Fire-watch teams, flood services and university survey groups need to look over ground they can't reach by road. They work from a van, often in a forest clearing or a wet field, with two people and no runway. They would buy from our catalogue a battery-powered camera aircraft: an unmanned flying wing that stays up for a morning's search and comes apart for the van.

The crews already own an elastic launch cord. It ends in a ring of 4 mm wire and slopes 10° down from the aircraft. The aircraft has to come down in rough clearings without harming its camera. Anyone standing beside it must be able to see that the motor can't start. We also show it on tables at fairs, so it comes with a stand on which the camera can be run.

| Need | Target or limit |
|---|---|
| Volume | 150 a year |
| Span | 2.05 m |
| Longest piece when packed | 1.1 m |
| Take-off mass | aim 5.5 kg, limit 7 kg |
| Endurance at 65 km/h | 2.5 h |
| Under control up to | 120 km/h |
| Pull-up load | 5 g |
| Supply | 21.6 V, 800 W at full throttle |
| Launch cord pull | 300 N |
| Touchdown, no runway | at most 6 m/s downward, camera clear of the ground |
| Camera view | ahead and to both sides, from 20° below the horizon to straight down |
| Field assembly | one hand tool |
| Weather | light rain |
| On the stand | camera at least 50 mm above the table |
| Cost to make, without battery, camera and radios | €2,500 |

The designer's answer:

**What the clearing asks for**

Three events set the loads: the cord's pull, a 5 g pull-up and the landing. I size for 6.3 kg, which is where my mass estimate settles, not for the 5.5 kg we would like.

Landing shapes the aircraft most. A belly slide needs a strip and drags the camera through the grass. A parachute needs neither, so I take a 1.7 m canopy, which should sink at 5.4 m/s. Opened at 65 km/h (18 m/s), it pulls 62 N × (18/5.4)² ≈ 690 N. If the two front bridle legs take all of that, each anchor sees 350 N. A third leg is hitched round the rear spar tube.

The aircraft hangs 5° nose up and lands on a foam pad under the belly. The energy is ½ × 6.3 × 5.4² = 92 J. Stopping that in 15 mm of crush means 6.1 kN on average, or about 99 g. Two plywood keels carry it from the belly into the battery floor, though the last 98 mm of the pad press on the shell behind them. That puts roughly 98/226 of the force, 2.6 kN, on 1.1 mm of ABS with no frame behind it, so the keels must be lengthened or the pad shortened. The stop is hard on everything aboard: the makers' shock limits are to be checked, and drop tests come first.

The camera sits in the nose for its view, so the propeller goes to the tail. A tractor propeller would turn in front of the lens. The pad's sole leaves 23 mm under the camera's lens ring at its lowest, and 8 mm once the foam has crushed.

**A wing that fits in a van**

A one-piece wing breaks the 1.1 m limit. I split it at the fins, 250 mm from the centre line. Two carbon joiners, 20 × 16 and 10 × 8 mm, run through the body and both fins into sockets in the panels. The longer is 900 mm. The body is 888 mm long with the blades spread and 977 mm with them folded aft.

At 5 g a panel lifts 100 N, taken 348 mm outside the joint. By the longeron, with the stub's own lift, the moment is about 57 N m. The main joiner's section modulus is 464 mm³, so working alone it sees 123 MPa, which is modest for carbon tube. Where its socket ends, the lift spread farther out still gives about 17 N m. The spar caps, 8 × 1 mm carbon strip with 29 mm between their middles, carry that at 17,000/29/8 ≈ 73 MPa.

Each panel is held by a grooved pin and an M4 set screw from below. The pin floats in an 8.5 mm bore, so that only the joiners place the panel. The set screws and the M3 hatch bolt all take a 2 mm key.

**Skins at this price**

A glass and carbon sandwich would be lighter, and might reach 5.5 kg. It also means laying up six large skins by hand for every aircraft. At 150 a year and €2,500 I choose ABS sheet formed in hollow tools, 1.1 mm on the body and 0.95 mm on the panels, over a laser-cut birch frame. Upper and lower halves part on the chord plane, so neither has an undercut. The frame tabs together and needs few fixtures. Glass tape laps the leading-edge joint inside.

Covers, elevons, nose and ball are sintered nylon. They are curved, carry bosses and come in numbers too small for injection tools. The camera's fork is cut and bent from aluminium; shaft parts are turned or milled.

**Balance and control**

There is no tail, so the aerofoil's rear is swept up and balance is critical. The 2.1 kg pack is the only mass worth moving: 10 mm of it shifts the aircraft's balance by 3.3 mm. It lies under the deck, centred 275 mm from the nose. I estimate the balance at 424 mm, 8 % of the mean chord ahead of the neutral point. That is still to be flown, and the pack's glued stops must first be made adjustable.

Each elevon needs about 0.145 N m at 120 km/h. The horn's lever is some 15 mm, so the rod carries 145/15 ≈ 10 N. On the servo's 10 mm arm that is 0.10 N m, against 0.23 rated and 0.7 at stall. A servo throw of 32° gives 20° at the elevon. A cloth hinge just under the upper skin also seals the gap there.

**Camera, lid and motor**

The camera pans 170° each way and tilts from 10° up to 90° down on two direct brushless drives. A gearbox would add backlash to the picture. Take the ball as 0.15 kg, all at its 38 mm radius: reaching 120°/s in 0.1 s needs 0.15 × 0.038² × 21 = 0.005 N m, and the tilt drive is rated at 0.02. Twice that mass on the pan axis needs 0.009 against 0.04. Three steel weights balance the ball, and four rubber mounts carry the turret.

A 17 N spring tips the parachute lid about its rear edge. At the latch this is 17 × 117/154 = 13 N. With friction of 0.3 on an 18 mm arm, the latch servo needs 0.07 N m and has 0.08 rated, 0.25 at stall. The lid flies off on a tether and draws the canopy out.

The motor is a 42 mm outrunner on a laminate firewall. At 800 W the pack gives 800/21.6 = 37 A, through a 60 A controller. Its plus lead runs through a red loop on the tail deck: with the loop pulled, the motor is visibly dead. Two belly slots feed cooling air past the controller to the motor. The blades fold in the airflow once the controller brakes. One left hanging down would reach the ground before the pad does, so a magnetic encoder at the front end of the motor's shaft lets the controller park them level.

**Launch**

The cord's ring sits in a hook of 3 mm stainless steel, 193 mm from the nose. Released about 8° nose up, the aircraft is pulled through its balance point. The hook is open at the back, so the ring drops off when the aircraft overtakes the cord. Its 10 mm throat takes the 4 mm wire, but the ring must also pass the 24 mm tongue: what is its inside width?

**Wiring, assembly and service**

Power and signal leads run along the longerons, past the battery. The compass sits in the right wing root, 170 mm from the motor current. Servo leads end in plugs at the wing joints. The aerial leads would tie the fins to the body, so they end in MCX plugs that snap onto the aerials. An airspeed hose leads from a probe in the left leading edge.

The frame is bonded first, with its spar tubes on a jig so that panels interchange. It goes into the lower shell with the hook block and firewall, and the upper shell closes it. The motor and its controller enter from the tail, and the autopilot, radios and power board through the two deck openings. The nose, with its turret, slides on and takes three screws from outside. The battery tips in under the deck and is strapped down.

The stand is four interlocking acrylic plates that hold the aircraft 9° nose down.

**Check against the brief**

- Span: met, 2.05 m.
- Packed length: met, 977 mm.
- Mass: the 5.5 kg aim is missed; an estimated 6.3 kg keeps the 7 kg limit. This is the price of ABS and plywood. Is 6.3 kg acceptable to you, or shall I cost the sandwich skins?
- Endurance: to be tested. With 450 Wh, a tenth held back and an estimated 150 W in cruise, it is 2.7 h.
- Control to 120 km/h: servo torque is sufficient; handling is to be flown.
- 5 g: spar stresses are low; bonds and ribs are to be load-tested.
- Supply: met, 21.6 V and 800 W.
- Cord pull of 300 N: to be tested. Released 8° nose up, a hook 2 mm thick would reach about 239 MPa at its rear screw, above the 205 MPa minimum yield of its steel. At 3 mm it sees 239 × (2/3)² ≈ 106 MPa.
- Touchdown: not met. The 8 mm left under the camera is little on rough ground, and the fins keep less than 3 mm. The pad must be deeper, by an amount to be found in real clearings, at the cost of some drag and a lower front plate in the stand. The expected 5.4 m/s, the 99 g stop and the parking of the blades are to be tested.
- Camera view: met. The turret pans 170° each way and tilts to 90° down; at 20° the lens opening lies at least 3 mm below the nose's rim, ahead and at the sides. Higher up, the nose covers part of the lens when the camera looks straight ahead.
- One tool: met for every screw that the crew turns, a 2 mm key. The aerial leads to the fins part by hand.
- Rain: to be tested. The belly has a drain, but the tail and slots are open, and the aerial plugs sit outside. Before that, the boards need a coating and the plugs a boot.
- Stand: met, 68 mm under the lens ring at its lowest.
- Cost: not costed, which must be done before release. Formed skins, the laser-cut frame and printed covers serve it.
- Volume: 150 a year suits these processes, none of which needs a costly hard tool.

**What comes next**

The model that follows doesn't have the deeper pad yet. Beside the open points above, three things hold up its release:

1. Pull the hook with the cord.
2. Settle the foam's depth and its support, then refit the stand.
3. Prove the blade parking in the drop tests.

design.py (build123d, millimetres) builds the pieces and their assembly, and ends with product, the parts list, where each made piece names the folder of its shop programs. Its other words: bodies: what moves as one, the first standing still; joins: how the copies of a body hold; joints: a tree, each at 0 in the pose drawn; after: joints that move first; holds_by: the pair that keeps a setting, or hand, or load; stops: copies that meet at the end of a range; loops: pins that close a linkage; springs: their two ends; cables: drawn only; order: each copy with the way it comes from, and how far; show: about six seconds of the product at work; comes_out: pulls right out; yearly: how many are made in a year; spec: the ratings, loads, sizes and flows of such a product; turn: leaves its place by turning; drives: what moves each axis; tools: tool points with their payload; balances: it walks, flies, swims or balances. Part 1 of 4:

FILE: design.py
"""Flying-wing camera drone of 2.05 m span, on its display cradle.

Airframe pieces are drawn in aircraft axes: x toward the left tip, y aft from the nose, z up from the chord plane."""

import math
from bisect import bisect
from functools import cache

from build123d import *


UP, DOWN = 1, -1
LEFT, RIGHT = 1, -1
CUT, COMMON = Mode.SUBTRACT, Mode.INTERSECT
ON_BASE = (Align.CENTER, Align.CENTER, Align.MIN)

# ---------------------------------------------------------------- outer form
TIP_X, ROOT_X, FIN_T = 1025, 246, 4
PANEL_X = ROOT_X + FIN_T
DIHEDRAL = 0.7
REFLEX, REFLEX_X = 0.5, (160, 280)  # the section's tail is swept up, from nothing to all between these stations
SEAM_Y, TAIL_Y = 145, 812
EDGE = 0.6  # half the trailing edge
RIM = 0.09  # half the bond line between upper and lower skin
SHELL, SKIN = 1.1, 0.95  # walls of centre body and panels
FRAME_DEPTH, RIB_DEPTH = 1.25, 1.1  # frames and ribs lie this far under the outer face
SEAM_LAP, SEAM_TAPE_T = 8, 0.5  # glass tape lines the leading edge and laps both skins
SEAM_TAPES = {"body": (80, 146, 12), "stub": (173, 238, 4), "panel": (259, 985, 40)}  # from x, to x, sections
WING = (  # x, leading edge, trailing edge, height above and below the chord
    (0, 120, 745, 34, 24), (60, 190, 716, 33, 23), (90, 232, 704, 31, 21), (130, 280, 695, 28, 18), (180, 318, 688, 25, 15.5),
    (245, 353, 684, 23, 14), (300, 359, 682, 22, 13.5), (360, 349, 678, 22, 13.5), (430, 343, 675, 22, 13.5), (510, 367, 683, 21, 13),
    (690, 439, 708, 17.5, 11), (870, 521, 734, 14, 9), (940, 560, 743, 12, 7.8), (985, 604, 748, 9.2, 6.2), (1010, 652, 750, 6.2, 4.5),
    (1019, 684, 751, 4, 3.1), (TIP_X, 722, 751, 1.6, 1.5))
POD = (  # y, half width, height above and below the chord
    (40, 62, 36, 52), (106, 72, 45, 58), (SEAM_Y, 77, 51, 61), (240, 85, 60, 64), (322, 86, 63, 63), (415, 83, 64, 59), (508, 77, 61, 53),
    (590, 69, 57, 46), (672, 59, 51, 39), (740, 48, 45, 33), (TAIL_Y, 33, 36, 26), (890, 20, 27, 19))
NOSE = (  # root of y, half width, top, bottom, widest line
    (0, 1, -20, -22, -21), (6 ** 0.5, 23, -6, -32, -19), (23 ** 0.5, 44, 10, -42, -16), (54 ** 0.5, 60, 27, -51, -11),
    (106 ** 0.5, 71.5, 43.5, -58, -4), (SEAM_Y ** 0.5, 77, 51, -61, 0))
SHOULDER = {UP: 2.5, DOWN: 3.2}  # fullness of the pod's section
BLEND = 1100  # fillet between pod and wing, in mm2 of squared height
PITCH, LIFT = 9, 145  # nose down on the cradle; height of the nose datum

# ---------------------------------------------------------------- frame of the centre body
PLY, THICK_PLY = 3, 4
BAY = 53  # half width between the longerons
FRONT_Y, MIDDLE_Y, REAR_Y = 154, 452, 648  # front faces of the bulkheads
FLOOR_Z, REAR_FLOOR_Z = -42, -26  # upper faces
FLOOR_TABS, TAB = (200, 340, 430), 20
REAR_FLOOR_Y, REAR_TAB = 565, 12
KEEL_X, KEEL_Y, KEEL_TABS = 25.5, 220, (238, 299)
STUB_RIB_X, STUB_RIB_WINDOWS = 150, ((335, 405), (460, 550), (585, 612))
MAIN_SPAR, REAR_SPAR = (436, 4.5), (570, 0)  # y, z
MAIN_JOINER, REAR_JOINER = 20, 10  # roll-wrapped carbon tube
MAIN_REACH, REAR_REACH = 453, 353  # outer ends of the sockets
LOCK, LOCK_D, LOCK_GROOVE_X = (505, 3), 8, 225  # the key passes inside the cradle
LOCK_BLOCK, LOCK_BLOCK_DROP, LOCK_BORE = (24, 12, 18), 2, 8.5  # the pin floats in this bore: the joiners alone place the panel
LOCK_BLOCK_END = ROOT_X - THICK_PLY - LOCK_GROOVE_X  # from the screw to the rib
LOCK_STUD, LOCK_GROOVE, LOCK_NOSE = (5, 12), (5, 5), 5  # diameter and length
LOCK_L = PANEL_X - LOCK_GROOVE_X + LOCK_GROOVE[1] / 2 + LOCK_NOSE
ROOT_PLUG, ROOT_PLUG_D, ROOT_PLUG_L = (470, 3), 10, 12
BATTERY, BATTERY_Y = (88, 150, 78), 275  # the aircraft then balances at y 424, 8 % of its mean chord ahead of the neutral point
BATTERY_HANDLE = (64, 20, 18)  # span, width, rise
BATTERY_STOP, STOP_TAB = (76, 10), (26, 12)  # width and height; x and width of its tabs
STOP_Y = [BATTERY_Y + s * (BATTERY[1] + PLY + 1) / 2 for s in (-1, 1)]
BATTERY_TIP = 13  # it goes in nose down, under the deck
STRAP_Y, STRAP_W, STRAP_T = (272, 326), 20, 1.5  # both lie under the hatch
XT60, XT60_NOSE, XT60_PITCH, XT60_PIN = (16, 8.2, 16), (14, 6.4, 7), 7.2, 4.3
POWER_PLUG, POWER_FLANGE, POWER_SCREWS = (22, 32), (34, 16, 2), 25  # x, z of the XT60 panel socket; its flange; its holes apart
TRAY, TRAY_Y, TRAY_HOLES = (84, 68), 388, (34, 28.5)
TRAY_STUDS = [(a * TRAY_HOLES[0], TRAY_Y + b * TRAY_HOLES[1]) for a in (1, -1) for b in (-1, 1)]
BOARD, BOARD_Y, BOARD_T = (72, 70), 612, 1.6
BOARD_HOLES = [(x, y) for x in (30, -30) for y in (-29, 19)]
REAR_STUDS = [(x, BOARD_Y + y) for x, y in BOARD_HOLES]
BOARD_PORTS = {"battery": (29, -16), "controller": (15, 29), "autopilot": (-15, -30), "wing servos": (3, -30), "latch servo": (-30, -14), "throttle": (-8, 30), "payload": (-30, 0)}
HEADER_TURNS = {"battery": 90, "controller": 0}  # from minus to plus
NUT_H, STANDOFF = 2.4, 30
STACK = 30.5  # standard hole square of flight electronics
ISOLATOR, GEL_MOUNT = 8, (12, 4)  # the second: height and waist
RADIO, AUTOPILOT, AIRSPEED, AIRSPEED_AT = (26, 46, 16), (38, 38, 12), (18, 12, 8), (9, TRAY_Y + 27)
RECEIVER, RECEIVER_AT, SHELF = (28, 28, 9), (-224, 398, -2.5), (36, 32)  # in the right wing root, 170 from the motor's current
LANE = 49.3  # leads run along the longerons
TRAY_Z = FLOOR_Z + NUT_H
# Released 8 degrees nose up on a cord that slopes 10 degrees down, the aircraft is pulled through its balance point.
HOOK_Y, HOOK_PITCH, HOOK_Z, HOOK_T, HOOK_W, HOOK_DROP = 168, 12, -64.5, 3, 24, 10  # for a cord that pulls 300 N, and just clears the camera
HOOK_LEGS = (-7, HOOK_PITCH + 10, 18)  # front end and joggle from the first screw; tongue
HOOK_SEAT = (13, FRONT_Y + 6, 212)  # half width, from y, to y of the block's foot, which comes through the belly
PAD = (38, 250, 550)  # half width, from y, to y of the landing pad
PAD_SOLE, PAD_FLANK, PAD_RAMP = (20, 324, -90), 47, 20  # half width, y and z where the flat sole begins; angles
HANG = 5  # nose up under the canopy; the pad's sole is then level, and the camera 23 above the ground
COAX_HOLE, DRAIN_Y = (224, 650), 244  # rain leaves at the belly's lowest point
VENT = (27, 690, 12, 50)  # x, y, width, length of the cooling inlets

# ---------------------------------------------------------------- covers
COVER_GAP, COVER_TOP = 0.2, 1.5
BATTERY_OPENING = (50, 256, 444)  # half width, from y, to y
HATCH, HATCH_R = (57, 248, 450), 18
HATCH_SCREWS, HATCH_SCREW_X, HATCH_BOSS = (265, 437), 15, 4.2
HATCH_BOLT_Y, DECK_BOLT_Y, DECK_BOSS = 432, 192, 12
HATCH_PLATE = (40, 21, 3)
BRIDGE_H = 19
SHIELD = ((0, 156), (20, 177), (52, 203), (78, 243), (104, 288), (115, 327), (104, 367), (80, 385), (58, 390))
FAIRING = (((59, 392), (95, 408), (135, 440), (164, 505), (180, 570)), ((59, 398), (80, 432), (112, 447), (140, 488), (161, 572)), (172, 590))
FAIRING_BUTTON = (171, 579, 11, 0.8)  # x, y, diameter and height of the round boss on its tip
LID = ((55, 485), (43, 655))
CHUTE_OPENING, LID_RIB_X, LID_RIB_DEPTH = ((50, 490), (39, 651)), 15, 4
LID_TIP, LID_FLIGHT = 22, 120  # the lid tips up about its rear edge until its toes are free, and flies off on its tether
LEDGE_Z, TOE = 42.5, (3.5, 3, 3)  # the leg's thickness, the toe's reach and height
SPRING_WIRE, SPRING_D, SPRING_COILS, SPRING_FREE, SPRING_FITTED = 1.3, 18, 15, 84, 36  # it presses with 17 N, and still pushes when the toes are free
SPRING_Y, SPRING_TOP, TETHER_EYE_Z = 538, 57, 50
LATCH, LATCH_OPEN = (-4, 501, 42), 80
LATCH_EARS, LATCH_ARM_Z, LATCH_SHELF = (-19.2, 8.6), 13.5, (32, 7.5)
LINER_Y, LINER_STEP_Y, LINER_WALL, LINER_SHELF_T, LINER_DRAFT = (509, 641), 562, 1, 1.4, 2
FAIRLEAD, COLLAR, TAPE_SLOT, TAPE_BEND = (63, 388), (10.5, 18), (7, 3), 5  # for a bridle of 6 mm tape
ANCHOR_Z, ANCHOR_PIN, ANCHOR_INSERT, BRIDLE_X = 25, 16, 8, 30
LINER_SHELF_Z = REAR_FLOOR_Z + NUT_H + BOARD_T + STANDOFF
ARMING_Y, ARMING_D, ARMING_FLOOR, ARMING_TOP = (676, 704), 7, 35, 84
PROBE_X, PROBE_Y, PROBE_D, PROBE_NOTCH = 162, (238, 335), 4, (6.6, 316)
PROBE_NIPPLE = (2.2, 9)  # for a hose 3.5 x 2, which is pushed on outside and leads the probe through its sleeve
STREAMER, EYELET = (28, 125, 1.5), (9, 4.5, 2.5)  # width, length, thickness; the eyelet's flange, bore and height

# ---------------------------------------------------------------- panels
RIB_X = (350, 450, 510, 598, 700, 785, 872, 950)
SPAR = ((RIB_X[0] + PLY / 2, 452), (RIB_X[-1] - PLY / 2, 609))  # x, y of its ends
CAP_W, CAP_T, HALVING = 8, 1, 4.1
HINGE = ((RIB_X[2] + PLY / 2, 620), (RIB_X[6] - PLY / 2, 688))
HINGE_RIBS = RIB_X[2:7]  # the inner three end at the hinge web
ELEVON_THROW, ELEVON_GAP, ELEVON_WALL = 21, 1.2, 0.8
TAPE_T, TAPE_FORE, TAPE_AFT, TAPE_SLOPE = 0.5, 5, 7.5, 5
HINGE_WEB_FORE, HINGE_NOTCH_Z = TAPE_FORE - THICK_PLY / 2, -2  # the web is halved over the ribs' tails
ROD_X, ROD_L, ROD_SLOT = 655, 68, (5.5, 577, 612)
HORN_EYE, HORN_T, HORN_TANG, HORN_FOOT = (649, 18.5), 2, (656, 672), -3
BALL_W, LINK_L = 5, 15
HORN_X = ROD_X - BALL_W / 2 - HORN_T / 2
SERVO = (646, 567, -3.5)  # output face of the case
SERVO_CASE, SERVO_ARM, SERVO_THROW = (30, 30, 10), 10, 32  # 20.3 degrees at the elevon
SERVO_EAR_T, SERVO_EARS = 2, ((-9, -11.5), (-9, 27.5))
SERVO_HATCH, SERVO_HATCH_AT, SERVO_FLOOR, COVER_SEAT = 58, (639, 575), -8.5, -9.8
SERVO_HATCH_SCREWS = [(SERVO_HATCH_AT[0] + a, SERVO_HATCH_AT[1] + b) for a in (-24.5, 24.5) for b in (-24.5, 24.5)]
FIN = (  # y, z, corner radius
    (349, 6, 7), (374, 22, 60), (430, 27, 300), (520, 27, 300), (612, 44, 150), (714, 156, 8), (817, 156, 4), (799, -31, 6), (715, -35, 200),
    (600, -14, 300), (470, -17, 500), (385, -14, 90), (351, -7, 6))
FIN_EDGE = 1.5
ANTENNA, ANTENNA_T = (709, -10, 36, 46), 1.5  # y, z, length, height
AERIAL_SOCKET, AERIAL_LEAD = (715, 3), 6  # y, z; the lead leaves the plug this far from the antenna's face and from the plug's axis
FIN_STREAMER_Y = 765

# ---------------------------------------------------------------- drive
MOTOR_Z, MOTOR_D, MOTOR_L, MOTOR_SHAFT, MOTOR_PCD = 5, 42, 50, 6, 25  # standard 25 mm cross mount
PLATE_D, PLATE_W, PLATE_T, PLATE_PCD, MOTOR_VENTS = 57, 45, 3, 51, 31
MOTOR_Y, SHAFT_FLAT, FIREWALL_T = TAIL_Y - MOTOR_L - 1, 2.5, 8  # the base faces forward, and the bell turns in the open tail
FIREWALL_Y, AIR_WAY = MOTOR_Y - PLATE_T - FIREWALL_T, (74, 24)
ADAPTER_Y, ADAPTER_D, ADAPTER_L, ADAPTER_BORE, GRUB_AT = 817, 18, 16, 14, 7
STUD_D, STUD_L, STUD_THREAD, ADAPTER_TAP = 8, 24, 13, 10
YOKE, PIVOT_R, BLADE_ROOT = (62, 10, 16), 26, 8  # standard 8 mm blade root on a 3 mm pivot
YOKE_SLOT, YOKE_FLOOR, YOKE_CORNER = BLADE_ROOT + 0.1, PIVOT_R - BLADE_ROOT / 2 - 0.05, 1.6
BLADE = ((38, 7, 5.5, 42), (50, 17, 4.5, 33), (70, 27, 3.4, 25), (95, 28, 2.8, 19), (125, 21, 2, 14.5), (150, 13, 1.3, 12), (165, 4, 0.7, 11))  # radius, chord, thickness, pitch angle
PROP_Y = ADAPTER_Y + ADAPTER_L + YOKE[1] / 2
SPINNER_Y, SPINNER_D, SPINNER_L, SPINNER_STRAIGHT, SPINNER_TIP = 820, 38, 68, 22, 9
SPINNER_ROOM = ((17.3, 0), (17.3, 26), (12.5, 46))  # radius, depth
SPINNER_DRILL, SPINNER_SEAT, SPINNER_NOTCH = (16, 52), 3.2, YOKE[2] + 0.4
SPINNER_SLOT = PROP_Y + YOKE[1] / 2 - SPINNER_Y
YOKE_BORE, YOKE_PILOT = STUD_D + 0.03, (SPINNER_ROOM[0][0] - 0.02, 2, 0.3)  # radius, height and lead-in of the pilot that centres the spinner
CONTROLLER, CONTROLLER_Y = (26, 60, 10), 696
ENCODER, ENCODER_MAGNET = (16, 3), (MOTOR_SHAFT, 2.5)  # diameter and height; by these the controller parks the blades level

# ---------------------------------------------------------------- camera module
TURRET, BALL_R, TURRET_HOLE = (0, 72, -50), 38, 82
TILT = 30
TILT_RANGE, TILT_OVERRUN = (-10, 90), 5  # below the horizon; the stops lie this far beyond
TILT_PEG, TILT_PEG_R = (4, 2.5), 18.5  # diameter and height of the stop pegs, and their circle
BALL_SIDE, BALL_WALL, BALL_FRONT, BALL_SCREW_R = 27, 1.4, 33.5, 21
FORK_IN, FORK_T, FORK_W, FORK_H, FORK_R, FORK_CABLE_Z, FORK_CABLE_D = 28, 2, 30, 41, 2, 31, 4
PAN_MOTOR, TILT_MOTOR = (35, 14, 19, 4, 2.5, 6.6), (28, 10, 16, 3, 2, 4)  # diameter, height, screw circle, screws, thread, bore
MOTOR_WELL, WELL_FLOOR = FORK_IN - TILT_MOTOR[1], 2.4
CHEEK_SCREWS, CHEEK_SEAT = ((11, 11), (-11, 11)), 34  # y, z; x under the heads
CAMERA_PLATE, CAMERA_PLATE_T, ISOLATOR_PITCH = 52, 2, 40
CAMERA_PLATE_Z = TURRET[2] + FORK_H + FORK_T + PAN_MOTOR[1]
HANGER_Z = CAMERA_PLATE_Z + CAMERA_PLATE_T + ISOLATOR
CAMERA, CAMERA_SCREWS, CAMERA_SEAT = (26, 38, 26), ((8, 7.5), (8, -7.5)), 23  # x, z of the tapped holes in its back; y under the heads
WEIGHT, WEIGHT_Y, WEIGHTS = (13, 3), 28, 3  # these balance the ball about its axis
AXLE_FLANGE, AXLE_SPIGOT, AXLE_JOURNAL, AXLE_BORE, AXLE_PCD = (20, 2), (10, 3), (7.99, 5.5), 5, 15  # for a 688 bearing
BEARING_SEAT = (16.06, 5)  # a 688 bearing is bonded in
BEZEL_FLANGE, BEZEL_SPIGOT, BEZEL_BORE, WINDOW = (34, 1.5), (30, 3), 24, (26, 2)
GIMBAL_BOARD_Y = FRONT_Y + 3
NOSE_WALL, NOSE_PANEL, NOSE_LEAD_IN = 1.3, (32, 38, 133), (3.5, 2)
NOSE_SCREW, NOSE_SCREW_SEAT = (26, 166), -57  # x, y; z under the heads
NOSE_LUGS = ((0, DECK_BOLT_Y, 43.5, 16), *((s * NOSE_SCREW[0], NOSE_SCREW[1], -49.5, 10) for s in (LEFT, RIGHT)))  # x, y, z of the insert, and width
LUG_T = 7

# ---------------------------------------------------------------- cradle, in the floor's axes
CRADLE_X, CRADLE_T = 234, 5
CROSS_Y, CROSS_TABS, CROSS_Z = (335, 686), (50, 100), (25, 105, 150)
TAB_NECK, TAB_HOOK = 15, 10

AIR = Pos(0, 0, LIFT) * Rot(PITCH, 0, 0)
PANEL = Pos(PANEL_X, 0, 0) * Rot(0, -DIHEDRAL, 0) * Pos(-PANEL_X, 0, 0)


# ================================================================ the faired surface
@cache
def slopes(rows):
    """Slopes at the rows of the natural cubic spline through each column."""
    steps = [b[0] - a[0] for a, b in zip(rows, rows[1:])]
    left, right = [0, *(1 / h for h in steps)], [*(1 / h for h in steps), 0]
    columns = []
    for values in list(zip(*rows))[1:]:
        rise = [0, *(3 * (b - a) / h ** 2 for a, b, h in zip(values, values[1:], steps)), 0]
        found = [0.0] * (len(rows) + 1)
        for _ in range(40):
            for k in range(len(rows)):
                found[k] = (rise[k] + rise[k + 1] - left[k] * found[k - 1] - right[k] * found[k + 1]) / (2 * (left[k] + right[k]))
        columns.append(found)
    return list(zip(*columns))


@cache
def row(rows, s):
    """The table's values at s."""
    k = min(max(bisect(rows, (s,)) - 1, 0), len(rows) - 2)
    h = rows[k + 1][0] - rows[k][0]
    t = (s - rows[k][0]) / h
    return [(1 + 2 * t) * (1 - t) ** 2 * a + t * (1 - t) ** 2 * h * p + t * t * (3 - 2 * t) * b + t * t * (t - 1) * h * q
            for a, b, p, q in zip(rows[k][1:], rows[k + 1][1:], *slopes(rows)[k:k + 2])]


def square(x, y, side):
    """The squared height of the skin, negative outside the plan: a reflexed aerofoil that is filleted into the pod."""
    x = abs(x)
    nose, tail, above, below = row(WING, x)
    u = (y - nose) / (tail - nose)
    v = min(max(u, 0), 1)
    crest = 3.09 * above * (1 - 0.55 * v)
    ramp = min(max((x - REFLEX_X[0]) / (REFLEX_X[1] - REFLEX_X[0]), 0), 1)
    reflex = 1 - side * REFLEX * ramp ** 2 * (3 - 2 * ramp) * v ** 2
    wing = u * ((crest * reflex * (1 - v)) ** 2 + EDGE ** 2) if u < 1 else EDGE ** 2 - 1.5 * (y - tail) ** 2 - 0.3 * (y - tail)
    wing_ratio = (2.6 * below / crest) ** 2
    if x > STUB_RIB_X:
        return wing if side == UP else wing * wing_ratio
    half, top, bottom = row(POD, y)
    q = x / half + 1e-7
    pod = top ** 2 * (1 - q ** SHOULDER[UP] - max((SEAM_Y - 10 - y) / 70, (y - TAIL_Y + 6) / 50, 0) ** 3)
    pod_ratio = (bottom / top) ** 2 * (1 - q ** SHOULDER[DOWN]) / (1 - q ** SHOULDER[UP])
    reach = BLEND + max(wing, 0)
    near = max(1 - abs(pod - wing) / reach, 0)
    share = 1 - near ** 2 / 2 if pod > wing else near ** 2 / 2
    upper = max(pod, wing) + reach / 6 * near ** 3
    return upper if side == UP else upper * (share * pod_ratio + (1 - share) * wing_ratio)


def height(x, y, side=UP):
    return math.sqrt(max(square(x, y, side), 0))


def lean(x, y, side):
    """The skin's outward normal, not scaled."""
    d = 0.01
    return Vector((square(x - d, y, side) - square(x + d, y, side)) / (2 * d), (square(x, y - d, side) - square(x, y + d, side)) / (2 * d), 2 * height(x, y, side))


def under(x, y, side, depth):
    """The height of the face that lies depth under the skin, or over it if depth is negative."""
    n = lean(x, y, side)
    run = depth / (math.hypot(n.X, n.Y) or 1)
    turns = [k * math.pi / 24 for k in range(12)]
    return (min if depth > 0 else max)(height(x + n.X * run * math.sin(a), y + n.Y * run * math.sin(a), side) - depth * math.cos(a) for a in turns)


def limit(test, inside, outside):
    """The last value between inside and outside that passes the test."""
    for _ in range(26):
        middle = (inside + outside) / 2
        inside, outside = (middle, outside) if test(middle) else (inside, middle)
    return inside


def steps(a, b, count):
    return [a + (b - a) * k / count for k in range(count + 1)]


def crowded(a, b, count):
    """Steps from a to b that close up toward both ends."""
    first, last = math.cos(0.03), math.cos(0.96 * math.pi)
    return [a + (b - a) * (first - math.cos(t)) / (first - last) for t in steps(0.03, 0.96 * math.pi, count)]


def chord_ends(x, test):
    nose, tail = row(WING, abs(x))[:2]
    return [limit(test, nose + 0.3 * (tail - nose), outside) for outside in (POD[0][0], POD[-1][0])]


@cache
def stations(first, last, count, weight):
    """Span stations at even steps along the plan's edges."""
    xs = steps(first, last, 500)
    ends = [chord_ends(x, lambda y: square(x, y, UP) > EDGE ** 2) for x in xs]
    run = [0]
    for a, b in zip(ends, ends[1:]):
        run.append(run[-1] + math.hypot(xs[1] - xs[0], weight * (b[0] - a[0]), 2 * weight * (b[1] - a[1])))
    spots = [(min(bisect(run, s) - 1, 499), s) for s in steps(0, run[-1], count)]
    return [xs[k] + (xs[1] - xs[0]) * (s - run[k]) / (run[k + 1] - run[k]) for k, s in spots]


def aerofoil(x, side, depth, count, flat):
    """Half of the section at x, depth under the skin."""
    least = EDGE ** 2 if depth <= 0 else 0
    ends = chord_ends(x, lambda y: square(x, y, side) > least and lean(x, y, side).length > 2 * depth)
    points = [Vector(x, y, height(x, y, side)) - lean(x, y, side).normalized() * depth for y in crowded(*ends, count)]
    points = [Vector(points[0].X if flat else p.X, p.Y, side * p.Z if 0 < k < count or depth <= 0 else 0) for k, p in enumerate(points)]
    a, b = points[0], points[-1]
    corners = [b, a] if depth > 0 else [b, Vector(b.X, b.Y + 0.2, -2 * side), Vector(a.X, a.Y - 0.2, -2 * side), a]
    return Wire([Edge.make_spline(points, parameters=list(range(count + 1))), *(Edge.make_line(p, q) for p, q in zip(corners, corners[1:]))])


@cache
def centre_form(side, depth=0):
    """Upper or lower half of the centre body, running on past its trim lines."""
    half = stations(0, 290, 48, 0.6)
    xs = [-x for x in half[:0:-1]] + half
    return Solid.make_loft([aerofoil(x, side, depth, 56, x in (xs[0], xs[-1])) for x in xs])


@cache
def panel_form(side, depth=0):
    """Upper or lower half of the left panel, running on past its root."""
    xs = stations(200, TIP_X - 0.2 * depth, 46, 0.8)
    return Solid.make_loft([aerofoil(x, side, depth, 20, x in (xs[0], xs[-1])) for x in xs])


def block(x0, x1, y0, y1, z0, z1):
    return Solid.make_box(abs(x1 - x0), abs(y1 - y0), abs(z1 - z0), Plane((min(x0, x1), min(y0, y1), min(z0, z1))))


def slab(x0, x1, y0, y1, side, depth, z):
    """All between the level z and the face that lies depth under the skin, over a rectangle of the plan."""
    wires = []
    for x in steps(x0, x1, 6):
        points = [Vector(x, y, side * under(x, y, side, depth)) for y in steps(y0, y1, 8)]
        corners = [points[-1], (x, y1, z), (x, y0, z), points[0]]
        wires.append(Wire([Edge.make_spline(points, parameters=list(range(9))), *(Edge.make_line(p, q) for p, q in zip(corners, corners[1:]))]))
    return Solid.make_loft(wires)


def prism(sketch, z0, z1):
    return Solid.extrude(sketch.face().translate((0, 0, z0)), (0, 0, z1 - z0))


def overlay(outline):
    """A cover of that plan outline, lying on the centre body."""
    return (centre_form(UP, -COVER_TOP) & prism(outline, 3, 80)) - centre_form(UP, -COVER_GAP)


def rounded(corners):
    """A polygon from (x, y, corner radius)."""
    with BuildSketch() as sketch:
        with BuildLine():
            ends = []
            for before, here, after in zip([corners[-1], *corners], corners, [*corners[1:], corners[0]]):
                p, radius = Vector(here[:2]), here[2]
                a, b = (Vector(before[:2]) - p).normalized(), (Vector(after[:2]) - p).normalized()
                half = math.acos(a.dot(b)) / 2
                ends.append((p + a * radius / math.tan(half), p + b * radius / math.tan(half)))
                if radius:
                    ThreePointArc(ends[-1][0], p + (a + b).normalized() * radius * (1 / math.sin(half) - 1), ends[-1][1])
            for (_, start), (end, _) in zip(ends, [*ends[1:], ends[0]]):
                Line(start, end)
        make_face()
    return sketch.sketch if sketch.face().normal_at().Z > 0 else Sketch([-sketch.face()])


def panel_outline(half, y0, y1, radius):
    return rounded([(half, y0, radius), (half, y1, radius), (-half, y1, radius), (-half, y0, radius)])


def tapered_outline(front, rear, radius):
    return rounded([(*front, radius), (*rear, radius), (-rear[0], rear[1], radius), (-front[0], front[1], radius)])


def frame_outline(us, top, bottom):
    """The outline of a rib or bulkhead: a spline over and a spline under the stations us."""
    with BuildSketch() as sketch:
        with BuildLine():
            upper, lower = [(u, top(u)) for u in us], [(u, -bottom(u)) for u in us]
            for points in (lower, upper):
                add(Edge.make_spline(points, parameters=list(range(len(us)))))
            Line(upper[0], lower[0])
            Line(upper[-1], lower[-1])
        make_face()
    return sketch.sketch if sketch.face().normal_at().Z > 0 else Sketch([-sketch.face()])


def room(x, thick, depth, side):
    """For a rib at x: how far it may reach to that side, along y."""
    return lambda y: min(under(x + s * thick / 2, y, side, depth) for s in (-1, 1))


def rib_outline(x, thick, depth, first=0, last=TAIL_Y):
    top, bottom = room(x, thick, depth, UP), room(x, thick, depth, DOWN)
    front, rear = chord_ends(x, lambda y: top(y) > 0.5 and bottom(y) > 1.5)
    return frame_outline(crowded(max(front, first), min(rear, last), 30), top, bottom)


def pod_outline(y, thick, depth, half=None):
    top, bottom = [lambda x, side=side: min(under(x, y + s, side, depth) for s in (0, thick)) for side in (UP, DOWN)]
    half = half or limit(lambda x: top(x) > 5, 0, 100)
    return frame_outline([half * math.sin(a) for a in steps(-1.45, 1.45, 24)], top, bottom)


def windows(x, depth, spans):
    """Lightening windows (y, z, length, height) of the rib at x, within those spans of y."""
    found = []
    for a, b in spans:
        count = math.ceil((b - a) / 75)
        cuts = steps(a - 4, b + 4, count)
        for y0, y1 in zip(cuts, cuts[1:]):
            top, bottom = (min(under(x, y, side, depth) for y in (y0 + 8, y1 - 8)) - 3.5 for side in (UP, DOWN))
            if top + bottom > 4 and y1 - y0 - 8 > top + bottom + 1:
                found.append(((y0 + y1) / 2, (top - bottom) / 2, y1 - y0 - 8, top + bottom))
    return found


def mirrored(piece):
    with BuildPart() as part:
        add(piece.mirror(Plane.YZ))
    return part.part


def polar(radius, degrees, centre=(0, 0)):
    return centre[0] + radius * math.cos(math.radians(degrees)), centre[1] + radius * math.sin(math.radians(degrees))


def circle_of(diameter, count, start=0):
    return [polar(diameter / 2, start + 360 * k / count) for k in range(count)]


def square_of(pitch, centre=(0, 0)):
    return [(centre[0] + a * pitch / 2, centre[1] + b * pitch / 2) for a in (1, -1) for b in (-1, 1)]


# ================================================================ centre body
def probe_notch(width=PROBE_NOTCH[0]):
    end = PROBE_NOTCH[1] - (PROBE_NOTCH[0] - width) / 2
    return rounded([(PROBE_X + width / 2, 296, 0), (PROBE_X + width / 2, end, width / 2 - 0.1), (PROBE_X - width / 2, end, width / 2 - 0.1), (PROBE_X - width / 2, 296, 0)])


def collar_outline(hand, play=0):
    return Pos(hand * FAIRLEAD[0], FAIRLEAD[1] + 2) * panel_outline(COLLAR[0] / 2 + play, -COLLAR[1] / 2 - play, COLLAR[1] / 2 + play, 3.5 + play)


def hook_seat(play=0):
    half, y0, y1 = HOOK_SEAT
    return panel_outline(half + play, y0 - play, y1 + play, 3 + play)


def shell_openings(side):
    """What is routed out of a centre shell, seen from above."""
    with BuildSketch() as sketch:
        add(probe_notch())
        if side == UP:
            add(panel_outline(*BATTERY_OPENING, 12))
            add(tapered_outline(*CHUTE_OPENING, 10))
            add([collar_outline(s, 0.25) for s in (LEFT, RIGHT)])
            with Locations((0, DECK_BOLT_Y)):
                Circle(DECK_BOSS / 2 + 0.25)
            with Locations(*[(0, y) for y in ARMING_Y]):
                Circle(ARMING_D / 2)
        else:
            add(hook_seat(0.25))
            with Locations((VENT[0], VENT[1]), (-VENT[0], VENT[1])):
                SlotOverall(VENT[3], VENT[2], rotation=90)
            with Locations((0, DRAIN_Y), *[(s * x, y) for x, y in (COAX_HOLE, (LOCK_GROOVE_X, LOCK[0])) for s in (LEFT, RIGHT)]):
                Circle(3)
            with Locations(*[(s * NOSE_SCREW[0], NOSE_SCREW[1]) for s in (LEFT, RIGHT)]):
                Circle(3.5)
    return sketch.sketch


def centre_shell(side):
    with BuildPart() as part:
        add(centre_form(side) & block(-ROOT_X + 0.15, ROOT_X - 0.15, SEAM_Y + 0.15, TAIL_Y, side * RIM, side * 80))
        add(centre_form(side, SHELL), mode=CUT)
        extrude(shell_openings(side), amount=80, both=True, mode=CUT)
    return part.part


def make_upper_shell():
    return centre_shell(UP)


def make_lower_shell():
    return centre_shell(DOWN)


def make_longeron():
    x = BAY + PLY / 2
    with BuildPart() as part:
        with BuildSketch():
            add(rib_outline(x, PLY, FRAME_DEPTH, FRONT_Y + THICK_PLY, REAR_Y))
            for y, length, z, high in ((212, 72, 1, 58), (296, 66, 3, 64), (376, 66, -7, 44), (508, 80, 0, 46), (606, 44, 0, 24)):
                with Locations((y, z)):
                    RectangleRounded(length, high, 10, mode=CUT)
            for centre, joiner in ((MAIN_SPAR, MAIN_JOINER), (REAR_SPAR, REAR_JOINER)):
                with Locations(centre):
                    Circle(joiner / 2 + 1.1, mode=CUT)
            with Locations(*[(y, FLOOR_Z - PLY / 2) for y in FLOOR_TABS]):
                Rectangle(TAB + 0.2, PLY + 0.2, mode=CUT)
            with Locations((REAR_FLOOR_Y + REAR_TAB / 2, REAR_FLOOR_Z - PLY / 2)):
                Rectangle(REAR_TAB + 0.2, PLY + 0.2, mode=CUT)
            with Locations((FAIRLEAD[1], ANCHOR_Z)):
                Circle(3.1, mode=CUT)
        extrude(amount=PLY / 2, both=True)
    return part.part


def make_front_bulkhead():
    with BuildPart() as part:
        with BuildSketch():
            add(pod_outline(FRONT_Y, THICK_PLY, FRAME_DEPTH))
            RectangleRounded(56, 64, 8, mode=CUT)
            for x, _, z, width in NOSE_LUGS:
                with Locations((x, z)):
                    Rectangle(width + 0.8, LUG_T + 0.8, mode=CUT)
        extrude(amount=THICK_PLY / 2, both=True)
    return part.part


def make_middle_bulkhead():
    with BuildPart() as part:
        with BuildSketch():
            add(pod_outline(MIDDLE_Y, PLY, FRAME_DEPTH, BAY + 2))
            Rectangle(2 * BAY, 200, mode=COMMON)
            with Locations((0, 22)):
                RectangleRounded(76, 44, 8, mode=CUT)
            with Locations((0, -15)):
                RectangleRounded(60, 14, 6, mode=CUT)
            with Locations((BAY, -20), (-BAY, -20)):  # cable lanes
                RectangleRounded(20, 26, 4, mode=CUT)
        extrude(amount=PLY / 2, both=True)
    return part.part


def make_rear_bulkhead():
    with BuildPart() as part:
        with BuildSketch():
            add(pod_outline(REAR_Y, PLY, FRAME_DEPTH, BAY + PLY + 1))
            with Locations((0, REAR_FLOOR_Z - PLY)):  # open for the lid's toes, the leads and the cooling air
                Rectangle(60, 100, align=(Align.CENTER, Align.MIN), mode=CUT)
        extrude(amount=PLY / 2, both=True)
    return part.part


def make_floor():
    y0, y1 = FRONT_Y + THICK_PLY, MIDDLE_Y
    with BuildPart() as part:
        with BuildSketch():
            with Locations((0, (y0 + y1) / 2)):
                Rectangle(2 * BAY, y1 - y0)
            with Locations(*[(0, y) for y in FLOOR_TABS]):
                Rectangle(2 * (BAY + PLY), TAB)
            with Locations(*[(s * (BATTERY[0] + STRAP_T) / 2, y) for s in (LEFT, RIGHT) for y in STRAP_Y]):
                RectangleRounded(3.5, STRAP_W + 2, 1.5, mode=CUT)
            with Locations(*[(s * STOP_TAB[0], y) for s in (LEFT, RIGHT) for y in STOP_Y]):
                Rectangle(STOP_TAB[1] + 0.2, PLY + 0.2, mode=CUT)
            with Locations(*[(s * KEEL_X, y) for s in (LEFT, RIGHT) for y in KEEL_TABS]):
                Rectangle(PLY + 0.2, TAB + 0.2, mode=CUT)
            for y, width, length in ((KEEL_TABS[0], 38, 36), (KEEL_TABS[1], 38, 70), (TRAY_Y + 14, 46, 76)):
                with Locations((0, y)):
                    RectangleRounded(width, length, 8, mode=CUT)
            with Locations(*TRAY_STUDS):
                Circle(1.7, mode=CUT)
        extrude(amount=PLY / 2, both=True)
    return part.part


@cache
def make_keel():
    """It leads the landing pad's push through the belly into the floor."""
    top = FLOOR_Z - PLY
    with BuildPart() as part:
        with BuildSketch():
            add(rib_outline(KEEL_X, PLY, FRAME_DEPTH, KEEL_Y, MIDDLE_Y))
            with Locations((KEEL_Y, top)):
                Rectangle(2 * MIDDLE_Y, 200, align=(Align.CENTER, Align.MIN), mode=CUT)
            with Locations(*[(y, top) for y in KEEL_TABS]):
                Rectangle(TAB, PLY, align=(Align.CENTER, Align.MIN))
            with Locations(*[(y, top) for y in STRAP_Y]):
                Rectangle(STRAP_W + 3, 2 * STRAP_T + 2, mode=CUT)
        extrude(amount=PLY / 2, both=True)
    return part.part


@cache
def make_battery_stop():
    with BuildPart() as part:
        with BuildSketch():
            Rectangle(*BATTERY_STOP, align=(Align.CENTER, Align.MIN))
            with Locations((STOP_TAB[0], -PLY / 2), (-STOP_TAB[0], -PLY / 2)):
                Rectangle(STOP_TAB[1], PLY)
        extrude(amount=PLY / 2, both=True)
    return part.part


def make_rear_floor():
    tab = REAR_FLOOR_Y + REAR_TAB
    side = [(BAY + PLY, REAR_FLOOR_Y, 0), (BAY + PLY, tab, 0), (36, tab, 4), (36, REAR_Y - 1, 3), (17, REAR_Y - 1, 3), (17, FIREWALL_Y, 0)]
    with BuildPart() as part:
        with BuildSketch():
            add(rounded(side + [(-x, y, r) for x, y, r in side[::-1]]))
            with Locations((0, BOARD_Y - 2)):
                RectangleRounded(44, 50, 8, mode=CUT)
            with Locations(*REAR_STUDS):
                Circle(1.7, mode=CUT)
        extrude(amount=PLY / 2, both=True)
    return part.part


def make_avionics_tray():
    with BuildPart() as part:
        with BuildSketch():
            RectangleRounded(*TRAY, 6)
            Circle(11, mode=CUT)
            with Locations(*[(x, y - TRAY_Y) for x, y in TRAY_STUDS], *square_of(STACK)):
                Circle(1.7, mode=CUT)
        extrude(amount=PLY / 2, both=True)
    return part.part


def inner_rib(x, thick, depth, spans, pin=0):
    """A rib that both spar tubes pass; a root rib also takes the plug and the lock pin."""
    with BuildPart() as part:
        with BuildSketch():
            add(rib_outline(x, thick, depth))
            for centre, joiner in ((MAIN_SPAR, MAIN_JOINER), (REAR_SPAR, REAR_JOINER)):
                with Locations(centre):
                    Circle(joiner / 2 + 1.1, mode=CUT)
            for y, z, length, high in windows(x, depth, spans):
                with Locations((y, z)):
                    SlotOverall(length, high, mode=CUT)
            for centre, d in ((LOCK, pin), (ROOT_PLUG, ROOT_PLUG_D + 0.2)) if pin else ():
                with Locations(centre):
                    Circle(d / 2, mode=CUT)
        extrude(amount=thick / 2, both=True)
    return part.part


def make_stub_rib():
    return inner_rib(STUB_RIB_X, PLY, FRAME_DEPTH, STUB_RIB_WINDOWS)


def make_centre_root_rib():
    _, y, z = RECEIVER_AT
    with BuildPart() as part:
        add(inner_rib(ROOT_X - THICK_PLY / 2, THICK_PLY, FRAME_DEPTH, ((522, 554),), LOCK_D + 0.4))
        with BuildSketch():
            with Locations((y, z + 9.5)):  # the receiver goes in by this window
                RectangleRounded(RECEIVER[1] + 4, RECEIVER[2] + 3, 2)
            with Locations((y, z - PLY / 2)):
                Rectangle(TAB + 0.2, PLY + 0.2)
        extrude(amount=THICK_PLY, both=True, mode=CUT)
    return part.part


def make_receiver_shelf():
    with BuildPart() as part:
        with BuildSketch():
            Rectangle(*SHELF, align=(Align.MIN, Align.CENTER))
            Rectangle(THICK_PLY, TAB, align=(Align.MAX, Align.CENTER))
        extrude(amount=PLY / 2, both=True)
    return part.part


def make_lock_block():
    length, width, high = LOCK_BLOCK
    with BuildPart() as part:
        with Locations((LOCK_BLOCK_END - length / 2, 0, -LOCK_BLOCK_DROP)):
            Box(length, width, high)
        Cylinder(LOCK_BORE / 2, 2 * length, rotation=(0, 90, 0), mode=CUT)
        with Locations((0, 0, -high / 2)):
            Cylinder(2, high, mode=CUT)  # M4
    return part.part


def hatch_seat(y):
    return round(height(HATCH_SCREW_X, y) + COVER_TOP - 0.2, 1)


BRIDGE_TOP = hatch_seat(HATCH_SCREWS[1]) - HATCH_BOSS - HATCH_PLATE[2]
BRIDGE_W = 12


def make_hatch_bridge():
    x, z = POWER_PLUG[0], POWER_PLUG[1] - BRIDGE_TOP
    with BuildPart() as part:
        with Locations((0, 0, -BRIDGE_H)):
            Box(2 * BAY, BRIDGE_W, 7, align=ON_BASE)
            with Locations((-26, 0, 0)):
                Box(42, 8, 5, align=ON_BASE, mode=CUT)
            Cylinder(4.2, BRIDGE_H, align=ON_BASE)
        with BuildSketch(Plane.XZ):
            Polygon((-24, 6.5 - BRIDGE_H), (24, 6.5 - BRIDGE_H), (3, -4), (-3, -4), align=None)
        extrude(amount=1, both=True)
        Hole(2, 5)  # heat-set insert M3
        Hole(1.7, 11)
        with BuildSketch(Plane.XZ.offset(BRIDGE_W / 2)), Locations((x, z)):  # holder for the battery's socket
            RectangleRounded(POWER_FLANGE[0] + 2, POWER_FLANGE[1] + 2, 3)
            Rectangle(XT60[0] + 0.6, XT60[1] + 0.6, mode=CUT)
            with GridLocations(POWER_SCREWS, 0, 2, 1):
                Circle(1.15, mode=CUT)
        extrude(amount=-8)
    return part.part


def make_hatch_plate():
    width, length, thick = HATCH_PLATE
    with BuildPart() as part:
        with BuildSketch():
            with Locations((0, 5 - length / 2)):
                RectangleRounded(width, length, 3)
            with Locations((HATCH_SCREW_X, 0), (-HATCH_SCREW_X, 0)):
                Circle(1.25, mode=CUT)  # M2.5
            with Locations((0, HATCH_BOLT_Y - HATCH_SCREWS[1])):
                Circle(1.7, mode=CUT)
        extrude(amount=thick / 2, both=True)
    return part.part


HATCH_BOLT_Z = round(height(0, HATCH_BOLT_Y) + COVER_TOP - 0.2, 1)
DECK_BOLT_Z = round(height(0, DECK_BOLT_Y) + COVER_TOP + 0.5, 1)


def make_battery_hatch():
    spots = [(s * HATCH_SCREW_X, y, hatch_seat(y), hatch_seat(y) - HATCH_BOSS, 2.8, 5.2) for s in (LEFT, RIGHT) for y in HATCH_SCREWS]
    spots.append((0, HATCH_BOLT_Y, HATCH_BOLT_Z, hatch_seat(HATCH_SCREWS[1]) - HATCH_BOSS, 3.4, 6.2))
    with BuildPart() as part:
        add(overlay(panel_outline(*HATCH, HATCH_R)))
        for x, y, seat, foot, hole, head in spots:
            with Locations((x, y, foot)):
                Cylinder(head / 2 + 1.2, seat - foot - 0.5, align=ON_BASE)
                Cylinder(hole / 2, 10, align=ON_BASE, mode=CUT)
            with Locations((x, y, seat)):
                Cylinder(head / 2, 3, align=ON_BASE, mode=CUT)
    return part.part


def make_deck_cover():
    with BuildSketch() as outline:
        with BuildLine():
            Spline(*SHIELD)
            Spline(*[(-x, y) for x, y in SHIELD])
            Line(SHIELD[-1], (-SHIELD[-1][0], SHIELD[-1][1]))
        make_face()
        add(panel_outline(HATCH[0] + 0.8, HATCH[1] - 0.8, HATCH[2], HATCH_R + 0.8), mode=CUT)
        with Locations((0, FAIRLEAD[1] + 5)):
            Rectangle(2 * FAIRLEAD[0], COLLAR[1] + 4, mode=CUT)
        add([collar_outline(s, 0.5) for s in (LEFT, RIGHT)], mode=CUT)
    foot = NOSE_LUGS[0][2] + LUG_T / 2
    with BuildPart() as part:
        add(overlay(outline.sketch))
        with Locations((0, DECK_BOLT_Y, foot)):  # the bolt draws the nose's tongue up to this boss
            Cylinder(DECK_BOSS / 2, DECK_BOLT_Z - foot - 1.2, align=ON_BASE)
            Cylinder(4, DECK_BOLT_Z - foot, align=ON_BASE)
            Cylinder(1.7, 15, align=ON_BASE, mode=CUT)
    return part.part


@cache
def make_left_fairing():
    front, rear, tip = FAIRING
    with BuildSketch() as outline:
        with BuildLine():
            Spline(*front)
            Spline(*rear)
            ThreePointArc(front[-1], tip, rear[-1])
            Line(front[0], rear[0])
        make_face()
        add(collar_outline(LEFT, 0.5), mode=CUT)
    x, y, d, high = FAIRING_BUTTON
    with BuildPart() as part:
        add(overlay(outline.sketch))
        with Locations(Plane((x, y, height(x, y)), z_dir=lean(x, y, UP)).offset(COVER_TOP - 0.6)):
            Cone(d / 2 + 1, d / 2 - 0.5, high + 0.6, align=ON_BASE)
    return part.part


def make_right_fairing():
    return mirrored(make_left_fairing())


def make_landing_pad():
    """Foam that crushes 15 of its 25 mm under the 92 J of a landing, and comes back."""
    (half, y0, y1), (sole, y, z) = PAD, PAD_SOLE
    flank = polar(50, PAD_FLANK, (sole, 0))
    section = rounded([(*flank, 0), (-flank[0], flank[1], 0), (-sole, 0, 12), (sole, 0, 12)])
    with BuildPart() as part:
        extrude(panel_outline(half, y0, y1, 20).translate((0, 0, -35)), amount=70, dir=(0, 0, -1), taper=2)
        extrude(Location((0, y, z), (HANG, 0, 0)) * (Plane.XZ * section), amount=y1 - y0, both=True, mode=COMMON)
        add(Location((0, y, z), (HANG - PAD_RAMP, 0, 0)) * block(-half, half, y0 - y - 20, 20, -40, 0), mode=CUT)
        add(slab(-half - 2, half + 2, y0 - 2, y1 + 2, DOWN, -0.12, -20), mode=CUT)
    return part.part


def make_hook_block():
    half, y0, y1 = HOOK_SEAT
    x, y, z, width = NOSE_LUGS[1]
    front = FRONT_Y + THICK_PLY
    with BuildPart() as part:
        add(slab(-half - 5, half + 5, front, y1 + 4, DOWN, FRAME_DEPTH, FLOOR_Z - PLY))
        for s in (LEFT, RIGHT):
            add(block(s * 6, s * (half + 6), front + 3, y1 + 1, FLOOR_Z - PLY - 2, -59.5), mode=CUT)
            add(slab(s * 5, s * (x + width), front, 2 * y - front, DOWN, FRAME_DEPTH, z - LUG_T / 2))  # the nose's lugs lie on these
        add(prism(hook_seat(), HOOK_Z, -60))
        with Locations(*[(0, at, HOOK_Z) for at in (HOOK_Y, HOOK_Y + HOOK_PITCH)]):
            Cylinder(2.5, 12, mode=CUT)  # heat-set inserts M4
            Cylinder(2.2, 10, align=ON_BASE, mode=CUT)
        with Locations(*[Location((s * x, y, NOSE_SCREW_SEAT - 5), (180, 0, 0)) for s in (LEFT, RIGHT)]):
            CounterBoreHole(1.7, 3.2, 5, 12)
    return part.part


def make_launch_hook():
    start, joggle, tongue = HOOK_LEGS
    t, low = HOOK_T, -HOOK_T - HOOK_DROP
    profile = rounded([(start, 0, 0), (start, -t, 0), (joggle, -t, t), (joggle, low, 2 * t), (joggle + tongue, low, 0),
                       (joggle + tongue, low + t, 0), (joggle + t, low + t, t), (joggle + t, 0, 2 * t)])
    with BuildPart() as part:
        extrude(Plane.YZ * profile, amount=HOOK_W / 2, both=True)
        with Locations((0, 0, 0), (0, HOOK_PITCH, 0)):
            Hole(2.25, t)
    return part.part


def make_probe_sleeve():
    x, width = PROBE_X - PROBE_NOTCH[0] / 2, PROBE_NOTCH[0] - 0.16
    nose = row(WING, x)[0]
    section = frame_outline(crowded(nose + 0.4, PROBE_NOTCH[1] + 1, 8), lambda y: height(x, y, UP), lambda y: height(x, y, DOWN))
    with BuildPart() as part:
        extrude(Plane.YZ.offset(PROBE_X) * section, amount=width, both=True)
        add(prism(probe_notch(width), -20, 20), mode=COMMON)
        with Locations(Location((PROBE_X, nose, 0), (90, 0, 0))):
            Cylinder(2.95, 34)
            Cylinder(2.05, 60, mode=CUT)
    return part.part


# ================================================================ parachute bay but for the lid
def bay_outline(y0, y1, inset, radius=6):
    """Between those stations, and that far inside the opening's sides."""
    (w0, a), (w1, b) = CHUTE_OPENING
    half = lambda y: w0 + (w1 - w0) * (y - a) / (b - a) - inset
    return tapered_outline((half(y0), y0), (half(y1), y1), radius)


def make_parachute_lid():
    x, y, z = LATCH
    arm_z, heel = z + LATCH_ARM_Z, CHUTE_OPENING[1][1] - 0.5
    leg, reach, high = TOE
    half, first, spigot = CHUTE_OPENING[0][0] + 2, LINER_Y[0] + 3, 0.45 * (SPRING_D - 2 * SPRING_WIRE)
    with BuildSketch() as ribs:
        add(bay_outline(first - 5, heel, 0.5, 1))  # the outer two keep the lid in the middle
        add(bay_outline(first - 6, heel + 1, 1.8, 1), mode=CUT)
        add(panel_outline(half, first, LINER_Y[1] - 3, 0), mode=COMMON)
        with Locations(*[(s * LID_RIB_X, (first + heel) / 2) for s in (LEFT, RIGHT)]):
            Rectangle(2, heel - first - 1)
    toe = rounded([(heel - leg, LEDGE_Z + 9.9, 0), (heel - leg, LEDGE_Z - 0.3 - high, 1), (heel + reach, LEDGE_Z - 0.3 - high, 1), (heel + reach, LEDGE_Z - 0.3, 0.5),
                   (heel, LEDGE_Z - 0.3, 0), (heel, LEDGE_Z + 9.9, 0)])
    with BuildPart() as part:
        add(overlay(tapered_outline(*LID, 14)))
        extrude(ribs.sketch.translate((0, 0, 20)), amount=45, dir=(0, 0, 1))
        add(slab(-half, half, first - 1, heel, UP, LID_RIB_DEPTH, 10), mode=CUT)
        for s in (LEFT, RIGHT):
            extrude(Plane.YZ.offset(s * LID_RIB_X) * toe, amount=4, both=True)
            add(slab(s * BRIDLE_X - 4, s * BRIDLE_X + 4, LID[0][1] - 1, CHUTE_OPENING[0][1] + 4, UP, -0.7, 40), mode=CUT)  # grooves for the bridle
        with Locations((0, SPRING_Y, SPRING_TOP)):  # seat and spigot for the spring
            Cylinder(SPRING_D / 2 + 1, 4, align=ON_BASE)
            add(turned((0, 0), (spigot, 0), (spigot, -8), (spigot - 1, -10), (spigot - 1.8, -10), (spigot - 1.8, -1), (0, -1)))
            Box(2, 2 * spigot - 3, 10, align=(Align.CENTER, Align.CENTER, Align.MAX))  # web for the tether's eye
        with Locations(Location((0, SPRING_Y, TETHER_EYE_Z), (0, 90, 0))):
            Cylinder(1, 2, mode=CUT)
        add(block(x + 20, x + 23, y - 4, y + 5, arm_z - 1, 61))  # hook for the latch arm
        add(block(x + 11, x + 21, y + 2.4, y + 5, arm_z - 1, 61))
        with BuildSketch(Plane.YZ.offset(x + 11)):  # the arm rides up its ramp, and draws the lid down
            Polygon((y - 7, arm_z - 3), (y + 5, arm_z - 3), (y + 5, arm_z), (y - 2.5, arm_z), (y - 7, arm_z - 1.4), align=None)
        extrude(amount=12)
        add(centre_form(UP, -COVER_TOP), mode=COMMON)
    return part.part


def make_lid_spring():
    return tube(SPRING_D, SPRING_D - 2 * SPRING_WIRE, 0, SPRING_FITTED)

def make_hinge_block():
    """The lid's toes hook under its front edge. It also holds the arming socket."""
    half, front, rear = LID_RIB_X + 5, CHUTE_OPENING[1][1] + 0.3, ARMING_Y[1] + 7
    with BuildPart() as part:
        add(slab(-half, half, front, ARMING_Y[0] - 6, UP, FRAME_DEPTH, LEDGE_Z))
        add(slab(-6, 6, ARMING_Y[0] - 7, rear, UP, FRAME_DEPTH, ARMING_FLOOR))
        with BuildSketch(Plane.YZ):  # lead-in for the toes
            Polygon((front, LEDGE_Z), (front + 1.2, LEDGE_Z), (front, LEDGE_Z + 1.2), align=None)
        extrude(amount=half, both=True, mode=CUT)
        with Locations(*[(0, at, ARMING_FLOOR) for at in ARMING_Y]):
            Cylinder(2.55, 40, mode=CUT)
    return part.part


def bay_room(inset, floor):
    """The room of the parachute, inset from the liner's outer face: a well down to the belly, and a shelf over the power board. It widens toward the lid."""
    low, high = -55, 60
    draft = (high - low) * math.tan(math.radians(LINER_DRAFT))
    rims = [Pos(0, 0, z) * bay_outline(LINER_Y[0] + inset + d, LINER_Y[1] - inset - d, 0.8 + inset + d, 7 - inset).face().outer_wire() for z, d in ((low, draft), (high, 0))]
    with BuildPart() as part:
        add(Solid.make_loft(rims))
        add(block(-BAY, BAY, LINER_STEP_Y - inset, REAR_Y, low, LINER_SHELF_Z + floor), mode=CUT)
        add(slab(-BAY + 5, BAY - 5, LINER_Y[0], LINER_STEP_Y + 1, DOWN, FRAME_DEPTH + floor, low - 5), mode=CUT)
    return part.part


def above_liner(depth):
    return slab(-BAY + 3, BAY - 3, LINER_Y[0] - 1, LINER_Y[1] + 1, UP, LID_RIB_DEPTH + depth, 70)


def make_parachute_liner():
    x, y, z = LATCH
    half, thick = LATCH_SHELF
    with BuildPart() as part:
        add(bay_room(0, 0))
        add(block(-half, half, y - 8.5, LINER_Y[0] + 2, z - thick, z))  # shelf for the latch servo, and its gussets
        for s in (LEFT, RIGHT):
            with BuildSketch(Plane.YZ.offset(s * (half - 1.5))):
                Polygon((y - 6, z - 7), (LINER_Y[0] + 2.2, z - 25), (LINER_Y[0] + 2.2, z - 7), align=None)
            extrude(amount=1, both=True)
        add(bay_room(LINER_WALL, LINER_SHELF_T), mode=CUT)
        add(above_liner(0.7), mode=CUT)
        with Locations((x - 5.3, y, z)):
            Box(23.3, 12.7, 20, mode=CUT)
        with Locations(*[(x + ear, y, z) for ear in LATCH_EARS]):
            Hole(0.85, thick)
        with Locations(*[(a, b, LINER_SHELF_Z + 2) for a, b in REAR_STUDS]):
            Hole(1.7, 3)
        with BuildSketch(Plane.XY.offset(LINER_SHELF_Z)), Locations((0, REAR_SPAR[0])):  # way for the bridle's rear leg
            SlotOverall(12, 8)
        extrude(amount=LINER_SHELF_T, mode=CUT)
    return part.part


def make_parachute():
    with BuildPart() as part:
        add(bay_room(LINER_WALL + 0.5, LINER_SHELF_T + 0.05))
        add(above_liner(1.1), mode=CUT)
        with Locations((0, SPRING_Y, SPRING_TOP - SPRING_FITTED)):  # the spring stands on a stiff disc in the pilot chute's crown
            Cylinder(SPRING_D / 2 + 1, SPRING_FITTED, align=ON_BASE, mode=CUT)
        with Locations(*[(a, b, LINER_SHELF_Z + LINER_SHELF_T) for a, b in REAR_STUDS]):
            Cylinder(3.2, 4, mode=CUT)
    return part.part


@cache
def make_left_bridle_anchor():
    """A fairlead on the longeron. The bridle's eye is pushed down its slot, and pinned from the battery bay."""
    (x, y), (wide, slot) = FAIRLEAD, TAPE_SLOT
    wall, seat, foot = BAY + PLY, BAY + ANCHOR_PIN, ANCHOR_Z - 8
    inner, outer = (Vector(a, y, round(under(a, y + TAPE_BEND, UP, -COVER_TOP - 0.3), 1)) for a in (x - wide / 2, x + wide / 2))
    side = [(slot / 2 + 4, foot - 1, 0), (slot / 2 + 4, ANCHOR_Z + 3, 5), (slot / 2, ANCHOR_Z + 11, 5), (slot / 2, inner.Z + 3, 0)]
    mouth = rounded([(0, -TAPE_BEND - 1, 0), (slot / 2, -TAPE_BEND - 1, 0), (slot / 2, 0, TAPE_BEND), (COLLAR[1], 0, 0), (COLLAR[1], 3, 0), (0, 3, 0)])
    with BuildPart() as part:
        add(slab(wall, seat + 1, y - 10, y + 14, UP, FRAME_DEPTH, foot))
        add(slab(wall, seat + 1, y - 10, y + 14, UP, -COVER_TOP - 0.8, foot + 5) & prism(collar_outline(LEFT), foot, inner.Z + 3))
        with Locations(Location((seat, y, ANCHOR_Z), (0, 90, 0))):
            Cylinder(6, ANCHOR_INSERT, align=ON_BASE)
            Cylinder(3, ANCHOR_INSERT, align=ON_BASE, mode=CUT)  # heat-set insert M5
        with Locations(Location((seat, y, ANCHOR_Z), (0, -90, 0))):
            Cylinder(3.15, ANCHOR_PIN, align=ON_BASE, mode=CUT)
        extrude(Plane.YZ.offset(x) * rounded([(y + a, b, r) for a, b, r in (*side, *[(-a, b, r) for a, b, r in side[::-1]])]), amount=wide / 2, both=True, mode=CUT)
        extrude(Pos(inner) * (Plane.YZ * mouth), amount=(outer - inner).length, dir=(outer - inner).normalized(), mode=CUT)  # the tape turns aft over this radius
    return part.part


def make_right_bridle_anchor():
    return mirrored(make_left_bridle_anchor())


# ================================================================ wing panels
def along(line, x):
    (x0, y0), (x1, y1) = line
    return y0 + (y1 - y0) * (x - x0) / (x1 - x0)


def sweep_of(line):
    return math.atan2(line[1][1] - line[0][1], line[1][0] - line[0][0])


def skin_openings(side):
    """What is routed out of a left skin, seen from above."""
    (x0, y0), (x1, y1) = HINGE
    with BuildSketch() as sketch:
        add(rounded([(x0 + 0.1, y0 - 0.5, 1.6), (x1 - 0.1, y1 - 0.5, 1.6), (x1 - 0.1, row(WING, x1)[1] + 8, 0), (x0 + 0.1, row(WING, x0)[1] + 8, 0)]))
        if side == UP:
            with Locations((ROD_X, sum(ROD_SLOT[1:]) / 2)):
                SlotOverall(ROD_SLOT[2] - ROD_SLOT[1], ROD_SLOT[0], rotation=90)
        else:
            with Locations(SERVO_HATCH_AT):
                RectangleRounded(SERVO_HATCH + 0.6, SERVO_HATCH + 0.6, 4.3)
    return sketch.sketch


@cache
def panel_skin(side):
    with BuildPart() as part:
        add(panel_form(side) & block(PANEL_X + 0.45, TIP_X + 9, 0, TAIL_Y, side * RIM, side * 40))
        add(panel_form(side, SKIN), mode=CUT)
        extrude(skin_openings(side), amount=40, both=True, mode=CUT)
    return part.part


def make_left_upper_skin():
    return panel_skin(UP)


def make_left_lower_skin():
    return panel_skin(DOWN)


def make_right_upper_skin():
    return mirrored(panel_skin(UP))


def make_right_lower_skin():
    return mirrored(panel_skin(DOWN))


def make_panel_root_rib():
    return inner_rib(PANEL_X + THICK_PLY / 2, THICK_PLY, RIB_DEPTH + 0.02, ((376, 414), (522, 554)), 5.3)


def cap_height(x, side):
    """The outer face of a spar cap."""
    return min(under(x, along(SPAR, x) + d, side, RIB_DEPTH) for d in (-CAP_W / 2, CAP_W / 2))


def socket_in_panel(centre, x):
    return centre[0], centre[1] - (x - PANEL_X) * math.tan(math.radians(DIHEDRAL))


def hinge_web_y(x):
    return along(HINGE, x - PLY / 2) - TAPE_FORE / math.cos(sweep_of(HINGE))


def rib_end(x):
    return hinge_web_y(x) if x in HINGE_RIBS[1:-1] else TAIL_Y


def rib_windows(x):
    nose, tail = row(WING, x)[:2]
    spar = along(SPAR, x)
    fore = MAIN_SPAR[0] - 20 if x < MAIN_REACH else spar - 12
    aft = REAR_SPAR[0] - 16 if x < REAR_REACH else min(rib_end(x) - 14, tail - 62)
    return windows(x, RIB_DEPTH, ((nose + 20, fore), (spar + 14, aft)))
